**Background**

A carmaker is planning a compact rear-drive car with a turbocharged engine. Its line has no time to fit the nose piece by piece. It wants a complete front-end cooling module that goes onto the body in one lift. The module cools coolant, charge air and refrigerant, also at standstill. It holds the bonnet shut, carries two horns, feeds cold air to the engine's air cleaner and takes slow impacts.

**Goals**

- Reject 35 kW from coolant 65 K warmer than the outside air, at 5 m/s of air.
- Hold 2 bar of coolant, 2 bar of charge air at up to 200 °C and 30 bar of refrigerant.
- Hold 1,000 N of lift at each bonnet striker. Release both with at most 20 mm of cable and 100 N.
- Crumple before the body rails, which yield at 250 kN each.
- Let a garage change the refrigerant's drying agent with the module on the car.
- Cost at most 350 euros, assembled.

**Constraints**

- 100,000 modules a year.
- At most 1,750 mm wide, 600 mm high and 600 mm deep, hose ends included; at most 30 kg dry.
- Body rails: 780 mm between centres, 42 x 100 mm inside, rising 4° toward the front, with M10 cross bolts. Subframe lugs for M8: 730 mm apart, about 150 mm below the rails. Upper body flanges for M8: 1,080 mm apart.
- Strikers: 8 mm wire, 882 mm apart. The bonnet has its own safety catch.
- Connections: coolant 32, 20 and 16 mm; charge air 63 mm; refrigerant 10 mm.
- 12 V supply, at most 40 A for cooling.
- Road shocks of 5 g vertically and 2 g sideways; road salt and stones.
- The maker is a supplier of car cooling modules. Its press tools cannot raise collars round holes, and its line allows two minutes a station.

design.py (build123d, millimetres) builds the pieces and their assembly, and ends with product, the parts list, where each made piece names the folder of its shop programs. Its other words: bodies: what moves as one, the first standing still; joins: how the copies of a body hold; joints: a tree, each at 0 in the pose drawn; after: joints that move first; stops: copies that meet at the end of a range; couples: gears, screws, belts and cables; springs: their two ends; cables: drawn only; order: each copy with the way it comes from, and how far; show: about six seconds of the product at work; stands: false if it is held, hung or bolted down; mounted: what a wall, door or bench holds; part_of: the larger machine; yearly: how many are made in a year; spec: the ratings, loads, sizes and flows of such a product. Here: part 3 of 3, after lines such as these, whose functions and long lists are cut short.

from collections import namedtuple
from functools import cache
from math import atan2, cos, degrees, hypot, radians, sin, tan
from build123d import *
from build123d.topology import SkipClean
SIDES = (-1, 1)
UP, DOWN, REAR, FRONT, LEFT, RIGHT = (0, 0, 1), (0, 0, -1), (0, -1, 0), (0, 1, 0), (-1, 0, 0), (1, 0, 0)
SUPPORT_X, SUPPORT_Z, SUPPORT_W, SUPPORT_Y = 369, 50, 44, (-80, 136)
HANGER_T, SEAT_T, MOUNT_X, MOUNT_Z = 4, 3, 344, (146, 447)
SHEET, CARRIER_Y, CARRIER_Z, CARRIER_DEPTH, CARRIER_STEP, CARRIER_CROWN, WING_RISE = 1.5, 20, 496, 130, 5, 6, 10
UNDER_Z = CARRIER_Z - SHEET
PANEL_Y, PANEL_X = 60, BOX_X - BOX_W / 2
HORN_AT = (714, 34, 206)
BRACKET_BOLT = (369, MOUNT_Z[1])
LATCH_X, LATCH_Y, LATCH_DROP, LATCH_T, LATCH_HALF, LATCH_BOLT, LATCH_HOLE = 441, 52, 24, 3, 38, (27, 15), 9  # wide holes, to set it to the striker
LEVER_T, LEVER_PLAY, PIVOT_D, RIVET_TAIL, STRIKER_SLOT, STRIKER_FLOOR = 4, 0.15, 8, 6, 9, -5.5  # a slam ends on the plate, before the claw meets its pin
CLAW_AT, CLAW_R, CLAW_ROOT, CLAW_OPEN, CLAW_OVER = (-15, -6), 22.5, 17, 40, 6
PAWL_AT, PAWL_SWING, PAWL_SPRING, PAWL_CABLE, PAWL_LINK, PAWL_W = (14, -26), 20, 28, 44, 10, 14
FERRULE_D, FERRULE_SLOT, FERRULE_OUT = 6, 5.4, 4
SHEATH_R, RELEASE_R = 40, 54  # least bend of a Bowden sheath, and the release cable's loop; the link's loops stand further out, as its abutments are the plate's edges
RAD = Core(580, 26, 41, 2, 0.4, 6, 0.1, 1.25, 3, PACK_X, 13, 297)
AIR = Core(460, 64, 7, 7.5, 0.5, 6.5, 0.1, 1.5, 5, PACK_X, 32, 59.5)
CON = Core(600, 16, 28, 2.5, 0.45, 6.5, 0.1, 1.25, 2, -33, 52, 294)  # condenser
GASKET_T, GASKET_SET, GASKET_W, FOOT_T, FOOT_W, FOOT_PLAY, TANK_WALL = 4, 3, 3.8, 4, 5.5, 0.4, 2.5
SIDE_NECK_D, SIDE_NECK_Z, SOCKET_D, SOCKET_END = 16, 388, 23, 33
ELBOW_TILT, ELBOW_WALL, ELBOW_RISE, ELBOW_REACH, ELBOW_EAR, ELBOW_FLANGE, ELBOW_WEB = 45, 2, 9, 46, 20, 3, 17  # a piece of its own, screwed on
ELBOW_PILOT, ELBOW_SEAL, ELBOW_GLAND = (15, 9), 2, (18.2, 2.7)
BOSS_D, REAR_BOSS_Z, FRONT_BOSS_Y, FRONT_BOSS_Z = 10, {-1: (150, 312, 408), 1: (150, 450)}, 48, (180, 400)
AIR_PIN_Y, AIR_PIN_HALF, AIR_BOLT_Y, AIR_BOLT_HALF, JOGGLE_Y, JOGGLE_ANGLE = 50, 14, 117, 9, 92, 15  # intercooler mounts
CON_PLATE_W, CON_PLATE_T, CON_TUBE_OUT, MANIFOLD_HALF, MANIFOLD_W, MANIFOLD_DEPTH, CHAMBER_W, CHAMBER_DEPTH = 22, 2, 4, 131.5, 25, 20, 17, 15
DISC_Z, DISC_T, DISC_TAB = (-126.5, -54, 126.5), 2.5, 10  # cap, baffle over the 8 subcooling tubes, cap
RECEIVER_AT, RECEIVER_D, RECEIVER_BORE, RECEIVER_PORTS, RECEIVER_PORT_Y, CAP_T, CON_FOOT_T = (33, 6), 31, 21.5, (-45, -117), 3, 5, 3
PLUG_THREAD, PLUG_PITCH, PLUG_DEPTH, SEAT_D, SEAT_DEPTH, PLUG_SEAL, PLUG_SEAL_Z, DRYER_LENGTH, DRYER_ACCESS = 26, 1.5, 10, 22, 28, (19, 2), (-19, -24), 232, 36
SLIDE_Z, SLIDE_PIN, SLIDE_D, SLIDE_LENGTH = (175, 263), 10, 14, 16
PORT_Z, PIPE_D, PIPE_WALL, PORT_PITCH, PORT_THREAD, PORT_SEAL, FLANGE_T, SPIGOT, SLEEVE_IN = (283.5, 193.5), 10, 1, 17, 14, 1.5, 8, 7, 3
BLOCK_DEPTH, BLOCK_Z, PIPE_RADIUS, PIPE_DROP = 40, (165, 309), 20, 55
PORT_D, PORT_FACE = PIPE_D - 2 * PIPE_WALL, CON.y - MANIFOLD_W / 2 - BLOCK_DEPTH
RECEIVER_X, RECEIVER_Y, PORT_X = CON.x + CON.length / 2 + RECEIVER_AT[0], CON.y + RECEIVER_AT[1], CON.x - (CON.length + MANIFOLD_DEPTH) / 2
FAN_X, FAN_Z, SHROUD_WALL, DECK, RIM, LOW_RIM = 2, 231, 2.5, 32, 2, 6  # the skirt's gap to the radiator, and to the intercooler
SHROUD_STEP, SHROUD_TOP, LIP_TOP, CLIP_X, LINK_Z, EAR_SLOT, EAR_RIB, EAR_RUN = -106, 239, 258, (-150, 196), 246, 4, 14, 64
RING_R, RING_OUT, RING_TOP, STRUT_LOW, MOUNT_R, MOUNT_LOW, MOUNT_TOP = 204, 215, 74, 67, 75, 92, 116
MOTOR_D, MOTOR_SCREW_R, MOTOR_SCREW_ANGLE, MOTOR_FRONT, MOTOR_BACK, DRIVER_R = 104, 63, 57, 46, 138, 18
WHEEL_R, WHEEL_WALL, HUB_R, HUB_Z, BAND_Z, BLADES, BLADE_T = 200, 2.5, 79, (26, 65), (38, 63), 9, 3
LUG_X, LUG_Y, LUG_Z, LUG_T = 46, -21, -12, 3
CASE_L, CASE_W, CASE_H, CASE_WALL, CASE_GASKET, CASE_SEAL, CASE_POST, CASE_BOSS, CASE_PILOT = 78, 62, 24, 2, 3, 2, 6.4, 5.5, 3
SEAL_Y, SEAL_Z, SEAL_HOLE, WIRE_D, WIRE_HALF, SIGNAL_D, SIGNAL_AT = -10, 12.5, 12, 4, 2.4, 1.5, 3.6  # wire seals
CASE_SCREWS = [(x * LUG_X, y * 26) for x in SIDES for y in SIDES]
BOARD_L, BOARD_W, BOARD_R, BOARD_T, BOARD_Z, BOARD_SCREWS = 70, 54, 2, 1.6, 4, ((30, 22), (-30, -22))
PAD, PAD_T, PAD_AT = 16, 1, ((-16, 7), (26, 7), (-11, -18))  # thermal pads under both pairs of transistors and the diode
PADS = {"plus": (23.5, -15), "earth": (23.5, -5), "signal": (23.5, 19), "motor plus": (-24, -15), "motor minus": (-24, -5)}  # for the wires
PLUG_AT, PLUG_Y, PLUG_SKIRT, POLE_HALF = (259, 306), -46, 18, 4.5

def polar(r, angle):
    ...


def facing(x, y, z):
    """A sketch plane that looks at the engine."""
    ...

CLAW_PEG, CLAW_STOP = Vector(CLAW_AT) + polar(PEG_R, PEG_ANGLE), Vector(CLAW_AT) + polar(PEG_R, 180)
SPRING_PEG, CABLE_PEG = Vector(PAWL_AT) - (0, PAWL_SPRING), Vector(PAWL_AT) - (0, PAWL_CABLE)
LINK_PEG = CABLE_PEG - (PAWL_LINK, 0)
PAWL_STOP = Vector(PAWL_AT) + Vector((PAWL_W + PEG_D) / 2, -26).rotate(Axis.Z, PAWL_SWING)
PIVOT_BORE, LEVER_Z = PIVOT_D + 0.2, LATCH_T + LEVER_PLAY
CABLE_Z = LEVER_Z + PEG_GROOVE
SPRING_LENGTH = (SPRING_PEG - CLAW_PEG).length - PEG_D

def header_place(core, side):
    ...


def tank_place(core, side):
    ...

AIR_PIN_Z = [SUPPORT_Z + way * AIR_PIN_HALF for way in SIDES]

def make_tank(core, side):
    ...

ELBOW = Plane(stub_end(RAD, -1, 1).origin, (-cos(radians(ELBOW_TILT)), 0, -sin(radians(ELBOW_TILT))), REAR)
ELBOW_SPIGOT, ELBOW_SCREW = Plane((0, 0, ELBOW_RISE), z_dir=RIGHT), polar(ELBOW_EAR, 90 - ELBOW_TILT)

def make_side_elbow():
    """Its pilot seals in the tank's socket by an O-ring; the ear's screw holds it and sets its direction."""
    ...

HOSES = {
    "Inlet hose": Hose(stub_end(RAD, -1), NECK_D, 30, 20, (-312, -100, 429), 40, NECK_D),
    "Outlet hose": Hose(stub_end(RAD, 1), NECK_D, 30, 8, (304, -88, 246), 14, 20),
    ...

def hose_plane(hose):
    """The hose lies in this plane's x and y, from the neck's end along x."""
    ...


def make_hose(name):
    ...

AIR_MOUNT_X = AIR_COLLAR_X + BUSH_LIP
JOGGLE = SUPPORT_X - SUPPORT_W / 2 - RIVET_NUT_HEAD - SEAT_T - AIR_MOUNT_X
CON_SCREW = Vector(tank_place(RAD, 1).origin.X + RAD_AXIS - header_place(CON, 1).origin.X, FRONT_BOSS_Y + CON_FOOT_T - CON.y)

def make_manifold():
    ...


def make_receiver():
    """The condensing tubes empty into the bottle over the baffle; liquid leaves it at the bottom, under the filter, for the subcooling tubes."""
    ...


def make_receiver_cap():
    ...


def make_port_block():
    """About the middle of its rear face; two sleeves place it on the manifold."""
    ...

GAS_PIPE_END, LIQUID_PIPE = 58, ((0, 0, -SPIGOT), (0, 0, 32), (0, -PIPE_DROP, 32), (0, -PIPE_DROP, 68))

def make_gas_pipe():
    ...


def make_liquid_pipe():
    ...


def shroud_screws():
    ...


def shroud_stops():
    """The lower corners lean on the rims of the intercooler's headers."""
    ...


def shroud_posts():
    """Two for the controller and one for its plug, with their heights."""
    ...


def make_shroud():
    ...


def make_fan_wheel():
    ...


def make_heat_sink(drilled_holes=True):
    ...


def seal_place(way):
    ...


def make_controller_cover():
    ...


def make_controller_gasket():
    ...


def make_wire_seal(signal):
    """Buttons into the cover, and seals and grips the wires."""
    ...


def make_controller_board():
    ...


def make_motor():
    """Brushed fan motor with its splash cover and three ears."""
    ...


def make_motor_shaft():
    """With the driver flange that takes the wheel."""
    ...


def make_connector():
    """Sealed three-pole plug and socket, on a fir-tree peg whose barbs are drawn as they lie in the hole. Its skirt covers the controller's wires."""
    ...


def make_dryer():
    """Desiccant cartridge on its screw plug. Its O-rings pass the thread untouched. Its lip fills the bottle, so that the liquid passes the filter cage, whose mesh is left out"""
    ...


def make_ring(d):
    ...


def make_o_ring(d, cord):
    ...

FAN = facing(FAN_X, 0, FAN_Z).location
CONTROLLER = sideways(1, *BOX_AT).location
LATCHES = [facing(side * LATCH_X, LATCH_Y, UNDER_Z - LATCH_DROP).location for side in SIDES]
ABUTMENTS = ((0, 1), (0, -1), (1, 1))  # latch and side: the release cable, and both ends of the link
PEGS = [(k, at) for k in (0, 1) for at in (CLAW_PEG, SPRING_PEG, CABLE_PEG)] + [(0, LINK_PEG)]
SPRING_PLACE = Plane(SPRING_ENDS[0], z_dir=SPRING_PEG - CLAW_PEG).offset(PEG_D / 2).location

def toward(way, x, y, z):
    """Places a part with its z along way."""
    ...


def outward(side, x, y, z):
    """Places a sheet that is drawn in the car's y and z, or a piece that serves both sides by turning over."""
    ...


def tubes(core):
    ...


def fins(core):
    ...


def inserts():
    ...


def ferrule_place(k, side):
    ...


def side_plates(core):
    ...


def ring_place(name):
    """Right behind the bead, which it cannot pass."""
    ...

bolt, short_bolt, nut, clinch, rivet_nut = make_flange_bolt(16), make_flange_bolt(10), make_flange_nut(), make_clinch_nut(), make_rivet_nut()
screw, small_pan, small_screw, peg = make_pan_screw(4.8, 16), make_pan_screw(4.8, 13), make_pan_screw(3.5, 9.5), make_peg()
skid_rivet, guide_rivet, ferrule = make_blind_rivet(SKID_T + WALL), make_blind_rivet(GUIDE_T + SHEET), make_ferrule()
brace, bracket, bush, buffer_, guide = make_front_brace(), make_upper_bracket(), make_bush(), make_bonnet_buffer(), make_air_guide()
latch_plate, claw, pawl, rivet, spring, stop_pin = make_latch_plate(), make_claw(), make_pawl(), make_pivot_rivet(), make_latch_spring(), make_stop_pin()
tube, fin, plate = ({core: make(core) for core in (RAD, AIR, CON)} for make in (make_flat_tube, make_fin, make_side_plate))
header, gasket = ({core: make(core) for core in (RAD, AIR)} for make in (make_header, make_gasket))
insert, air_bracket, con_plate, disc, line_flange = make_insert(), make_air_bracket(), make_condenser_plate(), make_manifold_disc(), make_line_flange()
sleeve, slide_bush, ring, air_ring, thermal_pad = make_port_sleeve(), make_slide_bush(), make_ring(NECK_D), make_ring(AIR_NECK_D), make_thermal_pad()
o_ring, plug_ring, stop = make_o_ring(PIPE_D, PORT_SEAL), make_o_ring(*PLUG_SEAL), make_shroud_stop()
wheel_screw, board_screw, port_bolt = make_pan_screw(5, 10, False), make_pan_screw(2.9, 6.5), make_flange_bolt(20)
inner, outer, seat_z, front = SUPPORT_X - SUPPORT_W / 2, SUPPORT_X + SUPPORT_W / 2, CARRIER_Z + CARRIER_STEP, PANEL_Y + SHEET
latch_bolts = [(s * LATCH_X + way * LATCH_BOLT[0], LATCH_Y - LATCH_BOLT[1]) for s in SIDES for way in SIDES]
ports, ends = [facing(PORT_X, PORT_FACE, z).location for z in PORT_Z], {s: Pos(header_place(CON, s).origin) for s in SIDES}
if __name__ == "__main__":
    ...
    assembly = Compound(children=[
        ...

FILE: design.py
        *[place * Pos(at) * stop_pin for place in LATCHES for at in (CLAW_STOP, PAWL_STOP)],  # Stop pin
        *[LATCHES[k] * Pos(at.X, at.Y, LEVER_Z) * peg for k, at in PEGS],  # Peg
        *[ferrule_place(k, side) * ferrule for k, side in ABUTMENTS],  # Cable ferrule
        *[place * SPRING_PLACE * spring for place in LATCHES],  # Latch spring

        *[toward(DOWN, x, y, UNDER_Z - LATCH_T) * clinch for x, y in latch_bolts],  # Latch nut
        *[Pos(x, y, CARRIER_Z) * short_bolt for x, y in latch_bolts],  # Latch bolt
        *[place * tube[RAD] for place in tubes(RAD)],  # Radiator tube
        *[place * fin[RAD] for place in fins(RAD)],  # Radiator fin
        *[place * plate[RAD] for place in side_plates(RAD)],  # Radiator side plate
        *[header_place(RAD, s).location * header[RAD] for s in SIDES],  # Radiator header
        *[tank_place(RAD, s).offset(-GASKET_SET).location * gasket[RAD] for s in SIDES],  # Radiator gasket
        tank_place(RAD, -1).location * make_tank(RAD, -1),  # Inlet tank-1
        tank_place(RAD, 1).location * make_tank(RAD, 1),  # Outlet tank-1
        ELBOW.location * make_side_elbow(),  # Side elbow-1
        ELBOW.location * Pos(0, 0, -ELBOW_GLAND[1] / 2) * make_o_ring(ELBOW_PILOT[0], ELBOW_SEAL),  # Elbow O-ring-1
        ELBOW.location * Pos(ELBOW_SCREW + (0, 0, ELBOW_FLANGE)) * small_pan,  # Elbow screw-1
        *[outward(s, x, y, z) * bush for x, y, heights in ((MOUNT_X, RAD.y, MOUNT_Z), (AIR_MOUNT_X, AIR_PIN_Y, AIR_PIN_Z)) for z in heights for s in SIDES],  # Bush
        *[outward(s, MOUNT_X, RAD.y, MOUNT_Z[1]) * bracket for s in SIDES],  # Upper bracket
        *[toward(REAR, s * BRACKET_BOLT[0], PANEL_Y - SEAT_T, BRACKET_BOLT[1]) * short_bolt for s in SIDES],  # Bracket bolt
        *[place * tube[AIR] for place in tubes(AIR)],  # Intercooler tube
        *[place * insert for place in inserts()],  # Intercooler insert
        *[place * fin[AIR] for place in fins(AIR)],  # Intercooler fin
        *[place * plate[AIR] for place in side_plates(AIR)],  # Intercooler side plate
        *[header_place(AIR, s).location * header[AIR] for s in SIDES],  # Intercooler header
        *[tank_place(AIR, s).offset(-GASKET_SET).location * gasket[AIR] for s in SIDES],  # Intercooler gasket
        tank_place(AIR, -1).location * make_tank(AIR, -1),  # Hot air tank-1
        tank_place(AIR, 1).location * make_tank(AIR, 1),  # Cool air tank-1
        *[outward(s, AIR_MOUNT_X, AIR_PIN_Y, SUPPORT_Z) * air_bracket for s in SIDES],  # Intercooler bracket
        *[toward((-s, 0, 0), s * inner, AIR_BOLT_Y, SUPPORT_Z + way * AIR_BOLT_HALF) * rivet_nut for s in SIDES for way in SIDES],  # Support nut
        *[toward((-s, 0, 0), s * (AIR_MOUNT_X + JOGGLE), AIR_BOLT_Y, SUPPORT_Z + way * AIR_BOLT_HALF) * bolt for s in SIDES for way in SIDES],  # Intercooler bolt
        hose_plane(HOSES["Inlet hose"]).location * make_hose("Inlet hose"),  # Inlet hose-1
        hose_plane(HOSES["Outlet hose"]).location * make_hose("Outlet hose"),  # Outlet hose-1
        hose_plane(HOSES["Side hose"]).location * make_hose("Side hose"),  # Side hose-1
        hose_plane(HOSES["Hot air hose"]).location * make_hose("Hot air hose"),  # Hot air hose-1
        hose_plane(HOSES["Cool air hose"]).location * make_hose("Cool air hose"),  # Cool air hose-1
        *[ring_place(name) * ring for name in ("Inlet hose", "Outlet hose")],  # Coolant ring
        ring_place("Side hose") * make_ring(SIDE_NECK_D),  # Side ring-1
        *[ring_place(name) * air_ring for name in ("Hot air hose", "Cool air hose")],  # Air ring
        *[place * tube[CON] for place in tubes(CON)],  # Condenser tube
        *[place * fin[CON] for place in fins(CON)],  # Condenser fin
        *[place * plate[CON] for place in side_plates(CON)],  # Condenser side plate
        *[header_place(CON, s).location * con_plate for s in SIDES],  # Condenser plate
        ends[-1] * make_manifold(),  # Manifold-1
        ends[1] * make_receiver(),  # Receiver-1
        *[ends[s] * Pos(0, 0, z) * Rot(0, 0, 90 - 90 * s) * disc for s in SIDES for z in DISC_Z],  # Manifold disc
        ends[1] * Pos(*RECEIVER_AT, -MANIFOLD_HALF) * make_receiver_cap(),  # Receiver cap-1

        ends[1] * Pos(*RECEIVER_AT, MANIFOLD_HALF) * make_dryer(),  # Dryer-1
        *[ends[1] * Pos(*RECEIVER_AT, MANIFOLD_HALF + z) * plug_ring for z in PLUG_SEAL_Z],  # Dryer O-ring
        Pos(PORT_X, PORT_FACE, 0) * make_port_block(),  # Port block-1
        *[place * Pos(0, 0, -BLOCK_DEPTH) * sleeve for place in ports],  # Port sleeve
        *[toward(LEFT, PORT_X, RAD.y, z) * slide_bush for z in SLIDE_Z],  # Slide bush
        *[ends[1] * toward(FRONT, CON_SCREW.X, CON_SCREW.Y, z - CON.z) * screw for z in FRONT_BOSS_Z],  # Condenser screw
        *[place * line_flange for place in ports],  # Line flange
        ports[0] * make_gas_pipe(),  # Gas pipe-1

        ports[1] * make_liquid_pipe(),  # Liquid pipe-1
        *[place * Pos(0, 0, -1.2) * o_ring for place in ports],  # Port O-ring
        *[place * Pos(0, PORT_PITCH, FLANGE_T) * port_bolt for place in ports],  # Port bolt
        FAN * make_shroud(),  # Shroud-1
        *[FAN * Pos(at.X, at.Y, DECK) * screw for at in shroud_screws()],  # Shroud screw
        *[FAN * Pos(at.X, at.Y, DECK - SHROUD_WALL) * stop for at in shroud_stops()],  # Shroud stop
        FAN * make_motor(),  # Motor-1
        FAN * make_motor_shaft(),  # Motor shaft-1
        *[FAN * Pos(polar(MOTOR_SCREW_R, MOTOR_SCREW_ANGLE + 120 * k) + (0, 0, MOUNT_TOP + 2)) * screw for k in range(3)],  # Motor screw
        FAN * make_fan_wheel(),  # Fan wheel-1
        *[FAN * Pos(polar(DRIVER_R, 120 * k) + (0, 0, HUB_Z[0])) * Rot(180, 0, 0) * wheel_screw for k in range(3)],  # Wheel screw
        CONTROLLER * make_heat_sink(),  # Heat sink-1
        *[CONTROLLER * Pos(*at, BOARD_Z - PAD_T) * thermal_pad for at in PAD_AT],  # Thermal pad
        CONTROLLER * Pos(0, 0, BOARD_Z) * make_controller_board(),  # Controller board-1
        *[CONTROLLER * Pos(*at, BOARD_Z + BOARD_T) * board_screw for at in BOARD_SCREWS],  # Board screw
        CONTROLLER * make_controller_gasket(),  # Controller gasket-1
        CONTROLLER * Pos(0, 0, CASE_SEAL) * make_controller_cover(),  # Controller cover-1
        CONTROLLER * Pos(0, 0, CASE_SEAL) * seal_place(-1).location * make_wire_seal(False),  # Motor wire seal-1
        CONTROLLER * Pos(0, 0, CASE_SEAL) * seal_place(1).location * make_wire_seal(True),  # Supply wire seal-1
        *[CONTROLLER * Pos(*at, CASE_SEAL + SHROUD_WALL) * small_screw for at in CASE_SCREWS],  # Cover screw
        *[FAN * Pos(at.X, at.Y, high + LUG_T) * screw for at, high in shroud_posts()[:2]],  # Controller screw
        facing(PLUG_AT[0], PLUG_Y, PLUG_AT[1]).location * make_connector(),  # Connector-1
    ])


# ---------------------------------------------------------------- product
def each(name, count, first=1):
    return [f"{name}-{k}" for k in range(first, count + 1)]


def pairs(name, others, join):
    """Joins copy 1, 2, ... of a piece to the copies listed."""
    return [[f"{name}-{k + 1}", other, join] for k, other in enumerate(others)]


def put(copies, way=None, travel=30):
    return {"put": [copies] if isinstance(copies, str) else copies, **({"from": list(way), "travel": travel} if way else {})}


def from_sides(left, right, travel, inward=False):
    return [put(copies, (side * (-1 if inward else 1), 0, 0), travel) for side, copies in zip(SIDES, (left, right))]


def made(material, finish, *names, **more):
    return {name: {"folder": name.lower().replace(" ", "_"), "material": material, "finish": finish, **more} for name in names}


def bought(what, *names, **more):
    return {name: {"bought": what, **more} for name in names}


def thread(male, d, pitch, start, end, x=0, y=0):
    return {"male": male, "d": d, "pitch": pitch, "from": [x, y, start], "to": [x, y, end]}


def core_joins(name, core, headers):
    tube, fin, plate = each(f"{name} tube", core.tubes), each(f"{name} fin", core.tubes + 1), each(f"{name} side plate", len(side_plates(core)))
    layers = [plate[:len(plate) // 2], *[[t] for t in tube], plate[len(plate) // 2:]]
    return [[t, h, "braze"] for t in tube for h in headers] + [[f, other, "braze"] for k, f in enumerate(fin) for other in layers[k] + layers[k + 1]]


def core_steps(name, core, headers):
    """Inserts go into their tubes before the stack is laid and pressed."""
    filled = [put(each(f"{name} insert", core.tubes), RIGHT, core.length + 20)] * (core is AIR)
    return [put(headers[0]), put(each(f"{name} tube", core.tubes), RIGHT, 20), *filled, put(each(f"{name} fin", core.tubes + 1), FRONT, core.depth + 15),
            put(each(f"{name} side plate", len(side_plates(core))), FRONT, core.depth + 15), put(headers[1], RIGHT, 20)]


def tank_steps(name, tanks):
    """The gaskets are laid in their troughs. The core is pressed onto one tank and crimped, and then onto the other."""
    lined = [put(f"@{name.lower()} core"), *from_sides(*each(f"{name} gasket", 2), 20)]
    return [{"group": f"{name} lined", "steps": lined}, {"group": f"{name} half", "steps": [put(tanks[0]), put(f"@{name} lined", RIGHT, 20)]},
            {"group": name.lower(), "steps": [put(tanks[1]), put(f"@{name} half", LEFT, 20)]}]


def bracket_steps(bracket, way, *bushes):
    """The bushes are buttoned into their bracket, and then pushed onto the tank's pins."""
    return [{"group": bracket, "steps": [put(bracket), put([f"Bush-{k}" for k in bushes], way, 10)]}, put(f"@{bracket}", way, 15)]


def hose_steps(name, ring):
    way = tuple(HOSES[name].neck.z_dir)
    return [{"group": name, "steps": [put(f"{name}-1"), put(ring, [-v for v in way], 20)]}, put(f"@{name}", way, HOSES[name].grip + 5)]


def inside(name):
    """A point in the bore, just inside the neck that carries the hose."""
    return hose_plane(HOSES[name]).from_local_coords((-10, 0, 0))


def on(place, *at):
    return (place * Pos(*at)).position


def cable(d, *through, finish="black rubber"):
    return {"d": d, "finish": finish, "through": [list(point) if isinstance(point[0], str) else ["frame", *point] for point in through]}


HANDS, BLACK, PLASTIC, CLAD = ("left", "right"), "#1c1c1f paint", "#25252a plastic", "aluminium 3003 brazing sheet"
BOXES, PANELS, SEATS = (["Left crash box-1", "Right crash box-1"], ["Left lock panel-1", "Right lock panel-1"], ["Left seat-1", "Right seat-1"])
RAD_TANKS, AIR_TANKS, CON_TANKS, CON_PLATES = ["Inlet tank-1", "Outlet tank-1"], ["Hot air tank-1", "Cool air tank-1"], ["Manifold-1", "Receiver-1"], each("Condenser plate", 2)
RINGS = dict(zip(HOSES, ("Coolant ring-1", "Coolant ring-2", "Side ring-1", "Air ring-1", "Air ring-2")))
ARMS, AIR_BRACKETS = ["Left side arm-1", "Right side arm-1"], each("Intercooler bracket", 2)


def pad(name):
    return on(CONTROLLER, *PADS[name], BOARD_Z + BOARD_T), RIGHT


def through_seal(way, shift):
    return [(on(CONTROLLER * Pos(0, 0, CASE_SEAL) * seal_place(way).location, 0, 0, z) + Vector(shift), (0, 0, way)) for z in (-CASE_WALL - 3, 3)]


def cable_peg(k, at, way):
    return f"{HANDS[k]} pawl", on(LATCHES[k], at.X, at.Y, CABLE_Z), way


def abutment(k, side, way):
    return on(ferrule_place(k, side), 0, 0, FERRULE_OUT), way


def bow(start, toward, angle, r=SHEATH_R):
    """Points along a bend of a Bowden sheath, which leaves a point and its direction toward one side."""
    at, way, side = Vector(start[0]), Vector(start[1]).normalized(), Vector(toward).normalized()
    return [(at + (way * sin(a) + side * (1 - cos(a))) * r, way * cos(a) + side * sin(a)) for a in map(radians, range(45, angle + 1, 45))]


LINK = [abutment(0, -1, LEFT), *bow(abutment(0, -1, LEFT), REAR, 180), ((-405, -38, 439), (1, 0, 1.1)), ((-320, -36, 477), RIGHT), *[(on(FAN, x, LINK_Z, DECK + 4), RIGHT) for x in CLIP_X], ((320, -36, 477), RIGHT),
        *[(at, -way) for at, way in bow(abutment(1, 1, RIGHT), (0, -1, 0.35), 180)[::-1]], abutment(1, 1, LEFT)]
RELEASE = [abutment(0, 1, RIGHT), *bow(abutment(0, 1, RIGHT), REAR, 90)]
RELEASE += bow(RELEASE[-1], (-0.1, 0, 1), 180, RELEASE_R)
HORN_PLUG = (HORN_AT[0] + 54, HORN_AT[1] - 26, HORN_AT[2] - 8)
HORN_LINK = [((HORN_AT[0] + 50, HORN_AT[1] - 14, HORN_AT[2] - 8), (0.4, 0.9, 0)), ((730, 70, 204), (-1, 0.3, 0.5)), ((692, 76, 245), (-0.5, 0, 1)), ((660, 70, 260), LEFT), ((560, 70, 264), (-1, 0, 0.05)),
             ((485, 72, 270), (-1, 0, 0.4)), ((464, 68, 305), UP), ((470, 70, 450), UP), ((445, 92, 488), LEFT), ((300, 80, 491), LEFT)]  # right half, from the plug to the carrier

product = {
    "name": "Car front-end cooling module",
    "yearly": 100000,
    "part_of": "car", "stands": False, "mounted": BOXES,  # they bottom in the car's rails; carrier ends, clevises and arm tips are bolted to the car too
    "pieces": {
        **made("aluminium 6063-T6", "aluminium", "Bumper beam", "Left crash box", "Right crash box", "Lower support", "Clevis", "Manifold"),
        **made("aluminium 6063-T6", "aluminium", "Line flange"),  # a ring of filler lies round its pipe
        **made("aluminium 6063-T6", "aluminium", "Port block", threads=[{"male": False, "d": 6, "pitch": 1, "from": [0, 0, z + PORT_PITCH], "to": [0, PORT_THREAD, z + PORT_PITCH]} for z in PORT_Z]),
        **made("aluminium 6063-T6", "aluminium", "Receiver", threads=[thread(False, PLUG_THREAD, PLUG_PITCH, MANIFOLD_HALF, MANIFOLD_HALF - PLUG_DEPTH - 2, *RECEIVER_AT)]),
        **made("aluminium 5052-H32", "aluminium", "Hanger", "Left seat", "Right seat", "Intercooler bracket"),
        **made("structural steel S355", BLACK, "Upper carrier", "Left lock panel", "Right lock panel", "Left side arm", "Right side arm", "Upper bracket", "Latch plate"),
        **made("steel DC01", BLACK, "Front brace"),
        **made("mild steel S235", BLACK, "Lower bar", "Bar plate"),
        **made("steel DC01", "#55555a paint", "Left horn strap", "Right horn strap"),
        **made("case-hardening steel 16MnCr5", "blackened steel", "Claw", "Pawl"),
        **made("cold-heading steel C10C", "zinc steel", "Pivot rivet", set=True),
        **made("spring steel", "steel", "Latch spring"),
        **made(CLAD, "aluminium", "Radiator tube", "Intercooler tube", "Radiator side plate", "Intercooler side plate", "Condenser side plate", "Condenser fin", "Condenser plate", "Manifold disc", "Receiver cap"),
        **made(CLAD, "aluminium", "Radiator header", "Intercooler header", set=True),
        **made("aluminium 3003-H14", "aluminium", "Radiator fin", "Intercooler fin", "Intercooler insert", "Port sleeve", "Gas pipe"),  # filler foil lies under the port block
        **made("aluminium 3003-O", "aluminium", "Liquid pipe"),
        **made("PA6-GF30", PLASTIC, "Inlet tank", "Outlet tank", "Side elbow", "Fan wheel"),
        **made("PPS-GF40", PLASTIC, "Hot air tank", "Cool air tank"),  # charge air comes at up to 200 C; the cool tank's corners are loaded too high for polyamide
        **made("PP-GF30", PLASTIC, "Shroud", "Skid"),
        **made("PBT-GF30", PLASTIC, "Controller cover"),
        **made("PP", PLASTIC, "Air guide"),
        **made("PP", "#55555b plastic", "Intake duct"),
        **made("rubber EPDM", "black rubber", "Radiator gasket", "Bush", "Slide bush", "Bonnet buffer", "Centre buffer", "Motor wire seal", "Supply wire seal"),
        **made("foam", "black rubber", "Controller gasket"),  # closed-cell EPDM
        **made("silicone", "black rubber", "Intercooler gasket"),
        # all hoses hold their pressure by a knitted aramid ply, laid on the mandrel and cured in; only their rubber is named
        **made("rubber EPDM", "black rubber", "Inlet hose", "Outlet hose", "Side hose"),
        **made("silicone", "#736b5e plastic", "Hot air hose", "Cool air hose", inside="black rubber"),
        **made("aluminium A380", "aluminium", "Heat sink"),
        **made("FR4", "green", "Controller board"),
        # bolts and wheel screws carry a thread-locking patch, which their standard names leave out
        **bought("hex flange bolt M6 x 16, class 8.8, zinc plated, DIN 6921", "Bar bolt", "Panel bolt", "Beam bolt", "Intercooler bolt",
                 material="steel, class 8.8", finish="zinc steel", grams=8.2, threads=[thread(True, 6, 1, -2, -16)]),
        **bought("hex flange bolt M6 x 20, class 8.8, zinc plated, DIN 6921", "Port bolt", material="steel, class 8.8", finish="zinc steel", grams=8.9, threads=[thread(True, 6, 1, -2, -20)]),
        **bought("hex flange bolt M6 x 10, class 8.8, zinc plated, DIN 6921", "Brace bolt", "Arm bolt", "Latch bolt", "Bracket bolt",
                 material="steel, class 8.8", finish="zinc steel", grams=7.1, threads=[thread(True, 6, 1, -2, -10)]),
        **bought("blind rivet 4.8 x 10, dome, aluminium, grip 4 to 6", "Skid rivet", material="aluminium AlMg3.5", finish="aluminium", grams=1.2, set=True),
        **bought("blind rivet 4.8 x 8, dome, aluminium, grip 2.5 to 4", "Guide rivet", material="aluminium AlMg3.5", finish="aluminium", grams=1.1, set=True),
        **bought("serrated flange nut M6, class 8, zinc plated, DIN 6923", "Horn nut", material="steel, class 8", finish="zinc steel", grams=3.8, threads=[thread(False, 6, 1, 0, 6)]),
        **bought("steel rivet nut M6 with flat head, as set", "Bar nut", "Panel nut", "Beam nut", "Support nut", material="zinc steel", finish="zinc steel", grams=4.3, threads=[thread(False, 6, 1, -4.5, -11)]),
        **bought("CLINCH M6", "Brace nut", "Panel clinch nut", "Strap nut", "Latch nut"),
        **bought("TAPPING 4.8x16", "Duct screw", "Condenser screw", "Shroud screw", "Motor screw", "Controller screw"),
        **bought("TAPPING 3.5x9.5", "Cover screw"), **bought("TAPPING 2.9x6.5", "Board screw"), **bought("ISO7045 M5x10", "Wheel screw"),
        **bought("TAPPING 4.8x13", "Elbow screw", finish="blackened steel"),
        **bought("ORING 10x1.5", "Port O-ring", material="rubber EPDM"), **bought("ORING 19x2", "Dryer O-ring", material="rubber EPDM"), **bought("ORING 15x2", "Elbow O-ring", material="rubber EPDM"),
        **bought("grooved pin with neck 5 x 12, DIN 1469", "Peg", material="steel", finish="zinc steel", grams=1.7),
        **bought("grooved pin 5 x 8, DIN 1473", "Stop pin", material="steel", finish="zinc steel", grams=1.2),
        **bought("Bowden sheath end, snap-in grommet for a 6 mm seat in 3 mm plate", "Cable ferrule", material="TPU", finish="black rubber", grams=0.5),
        **bought("multi-port extruded tube 16 x 2.5, 10 ports, cut to 608", "Condenser tube", material="aluminium 3003", finish="aluminium", grams=35),
        **bought("push-in rubber bumper 10 x 16.5, for a 5 mm hole in 2.5 mm", "Shroud stop", material="rubber EPDM", finish="black rubber", grams=1.4),
        **bought("hose clamp, crimp ring 37 x 9", "Coolant ring", material="stainless steel 304", finish="stainless steel", grams=7),
        **bought("hose clamp, crimp ring 21 x 9", "Side ring", material="stainless steel 304", finish="stainless steel", grams=4),
        **bought("hose clamp, crimp ring 68 x 9", "Air ring", material="stainless steel 304", finish="stainless steel", grams=12),
        **bought("self-adhesive thermal gap pad 16 x 16 x 1, 3 W/mK", "Thermal pad", material="silicone", finish="grey plastic", grams=0.8),
        **bought("sealed connector pair, 3 poles, 40 A, with fir-tree peg", "Connector", material="PA6", finish="#35353b plastic", grams=40),
        **bought("dryer cartridge with filter cage and plug M26 x 1.5", "Dryer", material="aluminium", finish="aluminium", grams=80, threads=[thread(True, PLUG_THREAD, PLUG_PITCH, 0, -PLUG_DEPTH)]),
        **bought("trumpet horn 12 V 60 W, 410 Hz", "Low horn", material="steel and ABS", finish="#38383b plastic", grams=260, threads=[thread(True, 6, 1, 0, 12)]),
        **bought("trumpet horn 12 V 60 W, 500 Hz", "High horn", material="steel and ABS", finish="#38383b plastic", grams=260, threads=[thread(True, 6, 1, 0, 12)]),
        **bought("radiator fan motor 12 V 400 W, 2600 rpm", "Motor", material="steel and copper", finish="#303036 paint", grams=1700),
        **bought("radiator fan motor 12 V 400 W, 2600 rpm", "Motor shaft", material="steel", finish="steel", grams=200,
                 threads=[thread(False, 5, 0.8, HUB_Z[0] + WHEEL_WALL, HUB_Z[0] + WHEEL_WALL + 8, *tuple(polar(DRIVER_R, 120 * k))[:2]) for k in range(3)]),
    },
    "bodies": {
        "frame": [],
        "fan": ["Motor shaft-1", "Fan wheel-1", *each("Wheel screw", 3)],
        **{f"{hand} claw": [f"Claw-{k + 1}", f"Peg-{3 * k + 1}"] for k, hand in enumerate(HANDS)},
        **{f"{hand} pawl": [f"Pawl-{k + 1}", f"Peg-{3 * k + 2}", f"Peg-{3 * k + 3}", *["Peg-7"] * (k == 0)] for k, hand in enumerate(HANDS)},
    },
    "joins": [
        # MIG welds of the aluminium frame and of the bar; spot welds of the carrier
        *[[box, "Bumper beam-1", "weld"] for box in BOXES], *pairs("Hanger", BOXES, "weld"),
        *pairs("Lower support", each("Hanger", 2), "weld"), *pairs("Lower support", each("Clevis", 2), "weld"), *pairs("Lower support", SEATS, "weld"),
        *pairs("Bar plate", ["Lower bar-1"] * 2, "weld"), *[[panel, "Upper carrier-1", "weld"] for panel in PANELS],
        *[j for name in ("Bar nut", "Support nut") for j in pairs(name, sorted(each("Lower support", 2) * 2), "crimp")], *pairs("Panel nut", sorted(BOXES * 2), "crimp"), *pairs("Beam nut", ["Bumper beam-1"] * 2, "crimp"),
        *pairs("Skid rivet", sorted(each("Lower support", 2) * 2), "stake"), *pairs("Guide rivet", sorted(PANELS * 2), "stake"),
        *pairs("Brace nut", each("Front brace", 2), "press"), *pairs("Panel clinch nut", sorted(PANELS * 3), "press"), *pairs("Strap nut", ["Left horn strap-1", "Right horn strap-1"], "press"),
        *pairs("Bonnet buffer", ["Upper carrier-1"] * 2, "snap"), ["Centre buffer-1", "Upper carrier-1", "snap"],
        *[j for name, join in (("Pivot rivet", "stake"), ("Stop pin", "press"), ("Latch nut", "press")) for j in pairs(name, sorted(each("Latch plate", 2) * 2), join)],
        *pairs("Peg", ["Claw-1", "Pawl-1", "Pawl-1", "Claw-2", "Pawl-2", "Pawl-2", "Pawl-1"], "press"), *pairs("Cable ferrule", [f"Latch plate-{k + 1}" for k, _ in ABUTMENTS], "snap"),
        *core_joins("Radiator", RAD, each("Radiator header", 2)), *pairs("Radiator side plate", each("Radiator header", 2) * 2, "braze"), *pairs("Radiator header", RAD_TANKS, "crimp"),
        *core_joins("Intercooler", AIR, each("Intercooler header", 2)), *pairs("Intercooler header", AIR_TANKS, "crimp"), *pairs("Intercooler insert", each("Intercooler tube", AIR.tubes), "braze"),
        *core_joins("Condenser", CON, CON_PLATES), *pairs("Condenser plate", CON_TANKS, "braze"), ["Receiver cap-1", "Receiver-1", "braze"], ["Port block-1", "Manifold-1", "braze"],
        *[j for ends in (CON_PLATES, CON_TANKS) for j in pairs("Manifold disc", sorted(ends * 3), "braze")], *[j for to in ("Manifold-1", "Port block-1") for j in pairs("Port sleeve", [to] * 2, "braze")],
        *pairs("Line flange", ["Gas pipe-1", "Liquid pipe-1"], "braze"), *pairs("Slide bush", ["Inlet tank-1"] * 2, "press"),
        *pairs("Bush", RAD_TANKS * 2 + AIR_TANKS * 2, "press"), *[[bush, bracket, "snap"] for bush, bracket in zip(each("Bush", 8, 3), each("Upper bracket", 2) + AIR_BRACKETS * 2)],
        *[[f"{name}-1", tank, "clamp"] for name, tank in zip(HOSES, (*RAD_TANKS, "Side elbow-1", *AIR_TANKS))], *[[ring, f"{name}-1", "crimp"] for name, ring in RINGS.items()],
        *[[f"{name} wire seal-1", "Controller cover-1", "snap"] for name in ("Motor", "Supply")], ["Connector-1", "Shroud-1", "press"], *pairs("Shroud stop", ["Shroud-1"] * 2, "snap"), *pairs("Thermal pad", ["Heat sink-1"] * len(PAD_AT), "glue"),
    ],
    "joints": [
        {"name": "fan", "type": "hinge", "on": "frame", "moves": "fan", "at": [FAN_X, 0, FAN_Z], "axis": REAR},
        *[{"name": f"{hand} pawl", "type": "hinge", "on": "frame", "moves": f"{hand} pawl", "at": on(place, *PAWL_AT, LEVER_Z), "axis": REAR, "range": [0, PAWL_SWING]} for hand, place in zip(HANDS, LATCHES)],
        *[{"name": f"{hand} claw", "type": "hinge", "on": "frame", "moves": f"{hand} claw", "at": on(place, *CLAW_AT, LEVER_Z), "axis": REAR, "range": [-CLAW_OVER, CLAW_OPEN], "after": {"left pawl": PAWL_SWING}}
          for hand, place in zip(HANDS, LATCHES)],
    ],
    "couples": [{"follows": "right pawl", "drive": "left pawl", "ratio": 1, "cable": True}],
    "stops": [stop for k, hand in enumerate(HANDS) for stop in (
        {"joint": f"{hand} pawl", "at": 0, "between": [f"Pawl-{k + 1}", f"Claw-{k + 1}"]},
        {"joint": f"{hand} pawl", "at": PAWL_SWING, "between": [f"Pawl-{k + 1}", f"Stop pin-{2 * k + 2}"]},
        *[{"joint": f"{hand} claw", "at": at, "between": [f"Claw-{k + 1}", f"Stop pin-{2 * k + 1}"]} for at in (-CLAW_OVER, CLAW_OPEN)])],

    "springs": [{"copy": f"Latch spring-{k + 1}", "from": [f"{hand} claw", on(place * SPRING_PLACE, 0, 0, 0)], "to": [f"{hand} pawl", on(place * SPRING_PLACE, 0, 0, SPRING_LENGTH)]}
                for k, (hand, place) in enumerate(zip(HANDS, LATCHES))],

    "cables": [
        # release cable from the car's cabin, and the link to the right latch: wire and sheath; each wire ends in a crimped loop in its peg's neck
        cable(1.5, cable_peg(0, CABLE_PEG, RIGHT), abutment(0, 1, RIGHT), finish="steel"),
        cable(7, *RELEASE, ((-385, 70, 517), (-0.6, 1, 0)), ((-472, 171, 505), (-1, 0.3, -0.4)),
              ((-545, 145, 450), (-1, -1, -1)), ((-630, 40, 338), (-1, -0.5, -1)), ((-700, 0, 255), (-1, -0.5, -1)), ((-795, -55, 128), (-1, -0.5, -1.1))),
        cable(1.5, cable_peg(0, LINK_PEG, LEFT), *LINK, cable_peg(1, CABLE_PEG, LEFT), finish="steel"), cable(5, *LINK),
        # motor leads, through the lower seal and along the channel
        *[cable(WIRE_D, pad(name), *through_seal(-1, (0, dy, 0)), ((232, -68 + dy, 140), (-1, 0, -1)), (on(FAN, 196, -99, 84 + dy), (-0.5, 0, 1)), (on(FAN, 156, -52 + dy, 96), (-1, -0.2, 0.9)),
                (on(FAN, 118, -21 + dy, 110), (-1, -0.35, 0.65)), (on(FAN, 64, 8 + dy, MOUNT_TOP + 4), LEFT)) for name, dy in (("motor plus", WIRE_HALF), ("motor minus", -WIRE_HALF))],
        # plus, earth and speed request, to the connector and on as the car's harness; battery and 50 A fuse are the car's
        *[cable(d, pad(name), *through_seal(1, (dx, dy, 0)), ((PLUG_AT[0] + pole * POLE_HALF, PLUG_Y - 11 + dy, PLUG_AT[1] - 28 + PLUG_SKIRT), UP), finish=colour)
          for name, d, dx, dy, pole, colour in (("plus", WIRE_D, 0, WIRE_HALF, -1, "red plastic"), ("earth", WIRE_D, 0, -WIRE_HALF, 1, "brown plastic"), ("signal", SIGNAL_D, SIGNAL_AT, 0, 0, "black plastic"))],
        *[cable(d, ((PLUG_AT[0] + dx, PLUG_Y - 11, PLUG_AT[1] + 26), UP), ((PLUG_AT[0] - 1 + dx / 3, PLUG_Y - 11, 356), UP), finish=colour) for d, dx, colour in ((5, -7, "red plastic"), (5, 7, "brown plastic"), (2, 0, "black plastic"))],
        cable(11, ((PLUG_AT[0] - 1, PLUG_Y - 11, 352), UP), ((270, -55, 420), (0.5, 0, 1)), ((312, -52, 440), RIGHT), ((378, -20, 426), (1, 0.6, -0.5))),
        # plus from the car's horn relay and earth, to the right horn; a twin lead, taped to arms and carrier, puts the left horn in parallel
        cable(5, (HORN_PLUG, (1, -0.4, 0.8)), ((752, 22, 260), (-0.1, 0, 1)), ((728, 40, 344), UP), ((757, 40, 409), (0.6, 0, 1))),
        cable(5, (HORN_PLUG, (1, -0.4, -0.8)), ((775, 0, 120), (0.3, 0, -1)), ((783, 5, 58), DOWN)),
        cable(5, *HORN_LINK, ((0, 75, 496), LEFT), *[((-x, y, z), (u, -v, -w)) for (x, y, z), (u, v, w) in HORN_LINK[::-1]]),
    ],
    "order": [
        put("Bumper beam-1"), put(BOXES, REAR), *from_sides("Hanger-1", "Hanger-2", 20, True), put(each("Lower support", 2), DOWN), put(each("Clevis", 2), REAR), *from_sides(*SEATS, 20, True),
        *from_sides(each("Bar nut", 2), each("Bar nut", 4, 3), 15), *[step for name in ("Panel nut", "Support nut") for step in from_sides(each(name, 2), each(name, 4, 3), 15, True)], put(each("Beam nut", 2), UP, 15),
        {"group": "bar", "steps": [put("Lower bar-1"), put(each("Bar plate", 2), REAR)]}, put("@bar", FRONT, 80), *from_sides(each("Bar bolt", 2), each("Bar bolt", 4, 3), 20),
        *from_sides("Skid-1", "Skid-2", 45, True), *from_sides(each("Skid rivet", 2), each("Skid rivet", 4, 3), 20, True),
        *[step for k in (1, 2) for step in ({"group": f"brace {k}", "steps": [put(f"Front brace-{k}"), put(f"Brace nut-{k}", DOWN, 10)]}, put(f"@brace {k}", UP))], put(each("Beam bolt", 2), UP, 20),
        {"group": "carrier", "steps": [put("Upper carrier-1"), put(PANELS, DOWN), put(each("Panel clinch nut", 6), FRONT, 10)]}, put("@carrier", UP, 80),
        *from_sides(each("Panel bolt", 2), each("Panel bolt", 4, 3), 20, True),
        put(each("Brace bolt", 2), UP, 20), put(each("Air guide", 2), FRONT, 250), put(each("Guide rivet", 4), FRONT, 20), put([*each("Bonnet buffer", 2), "Centre buffer-1"], UP, 12),
        *[step for k in (1, 2) for step in ({"group": f"latch {k}", "steps": [
            put(f"Latch plate-{k}"), put(each("Latch nut", 2 * k, 2 * k - 1), DOWN, 6), put(each("Stop pin", 2 * k, 2 * k - 1), FRONT, 10), put(f"Claw-{k}", REAR), put(f"Pawl-{k}", REAR),
            put(each("Pivot rivet", 2 * k, 2 * k - 1), REAR, 15), put(each("Peg", 3 * k, 3 * k - 2) + ["Peg-7"] * (k == 1), REAR, 10), put(f"Latch spring-{k}", REAR, 15)]}, put(f"@latch {k}", DOWN, 20))],
        put(each("Latch bolt", 4), UP, 20), put(each("Cable ferrule", 3), REAR, 15),
        {"group": "radiator core", "steps": core_steps("Radiator", RAD, each("Radiator header", 2))},
        {"group": "condenser", "steps": [
            *core_steps("Condenser", CON, CON_PLATES), *from_sides(each("Manifold disc", 3), each("Manifold disc", 6, 4), 10), *from_sides(*CON_TANKS, 25),
            put("Receiver cap-1", DOWN, 10), put(each("Port sleeve", 2), REAR, 10), put("Port block-1", REAR, 10)]},
        {"group": "dryer", "steps": [put("Dryer-1"), put(each("Dryer O-ring", 2), DOWN, DRYER_LENGTH)]},
        *tank_steps("Radiator", RAD_TANKS),
        {"group": "pack", "steps": [
            put("@radiator"), put("Elbow O-ring-1", REAR, 10), put("Side elbow-1", REAR, 15), put("Elbow screw-1", REAR, 20), put(each("Slide bush", 2), LEFT, 20),
            {"put": ["@condenser"], "path": [[-25, 0, 0], [-25, 70, 0]]}, put(each("Condenser screw", 2), FRONT, 20), put("@dryer", UP, DRYER_LENGTH + 5), *from_sides("Bush-1", "Bush-2", 15),
            *bracket_steps("Upper bracket-1", LEFT, 3), *bracket_steps("Upper bracket-2", RIGHT, 4)]},
        {"put": ["@pack"], "path": [[0, 0, 10], [0, -260, 10]]}, put(each("Bracket bolt", 2), REAR, 20),
        {"group": "intercooler core", "steps": core_steps("Intercooler", AIR, each("Intercooler header", 2))},
        *tank_steps("Intercooler", AIR_TANKS),
        {"group": "mounted intercooler", "steps": [put("@intercooler"), *bracket_steps(AIR_BRACKETS[0], LEFT, 5, 7), *bracket_steps(AIR_BRACKETS[1], RIGHT, 6, 8)]},
        put("@mounted intercooler", DOWN, 150), *from_sides(each("Intercooler bolt", 2), each("Intercooler bolt", 4, 3), 20, True),
        *[step for k, name in ((1, "Gas pipe-1"), (2, "Liquid pipe-1")) for step in ({"group": f"line {k}", "steps": [put(name), put(f"Line flange-{k}", FRONT, 20)]}, put(f"Port O-ring-{k}", REAR, 10), put(f"@line {k}", REAR, 15))],
        put(each("Port bolt", 2), REAR, 25),
        {"group": "controller", "steps": [
            put("Heat sink-1"), put(each("Thermal pad", len(PAD_AT)), RIGHT), put("Controller board-1", RIGHT), put(each("Board screw", 2), RIGHT), put("Controller gasket-1", RIGHT),
            {"group": "cover", "steps": [put("Controller cover-1"), put("Motor wire seal-1", DOWN, 10), put("Supply wire seal-1", UP, 10)]}, put("@cover", RIGHT), put(each("Cover screw", 4), RIGHT)]},
        {"group": "fan unit", "steps": [
            put("Shroud-1"), put(each("Shroud stop", 2), FRONT, 10), put(["Motor-1", "Motor shaft-1"], REAR, 100), put(each("Motor screw", 3), REAR), put("Fan wheel-1", FRONT, 75), put(each("Wheel screw", 3), FRONT, 15),
            put("@controller", REAR, 20), put(each("Controller screw", 2), REAR, 60), put("Connector-1", REAR, 15)]},
        put("@fan unit", REAR, 60), put(each("Shroud screw", len(shroud_screws())), REAR, 20),
        *[step for name, ring in RINGS.items() for step in hose_steps(name, ring)],
        put(ARMS, REAR), put([f"Arm bolt-{k}" for k in (1, 2, 4, 5)], REAR, 20),
        *[step for k, hand, horn in ((1, "Left", "Low"), (2, "Right", "High")) for step in (
            {"group": f"horn {k}", "steps": [put(f"{hand} horn strap-1"), put(f"Strap nut-{k}", FRONT, 10), put(f"{horn} horn-1", DOWN), put(f"Horn nut-{k}", UP, 15)]}, put(f"@horn {k}", DOWN, 50))],
        put(["Arm bolt-3", "Arm bolt-6"], REAR, 20), put("Intake duct-1", REAR, 110), put(each("Duct screw", 2), FRONT, 20),
    ],
    "show": [
        {"move": {"fan": 1080}, "seconds": 3, "steady": True},
        {"move": {"left pawl": PAWL_SWING}, "seconds": 0.6}, {"move": {"left claw": CLAW_OPEN, "right claw": CLAW_OPEN}, "seconds": 0.6},
        {"move": {"left claw": 0, "right claw": 0}, "seconds": 1}, {"move": {"left pawl": 0}, "seconds": 0.6},
    ],
    "spec": {
        "volts": 12, "watts": 400,
        "loads": [{"on": f"Claw-{k + 1}", "newtons": 1000, "way": UP, "at": on(place, 0, STRIKER_SLOT / 2, LEVER_Z + LEVER_T / 2)} for k, place in enumerate(LATCHES)],  # the bonnet's lift at speed
        "flows": [
            {"of": "water", "bar": 2, "in": inside("Inlet hose"), "out": inside("Outlet hose")},
            {"of": "water", "bar": 2, "in": inside("Side hose"), "out": inside("Outlet hose")},
            {"of": "air", "bar": 2, "in": inside("Hot air hose"), "out": inside("Cool air hose")},
            {"of": "refrigerant", "bar": 30, "in": [PORT_X, PORT_FACE + 3 - GAS_PIPE_END, PORT_Z[0]], "out": [PORT_X, PORT_FACE + 3 - LIQUID_PIPE[-1][2], PORT_Z[1] - PIPE_DROP]},
        ],
    },
}
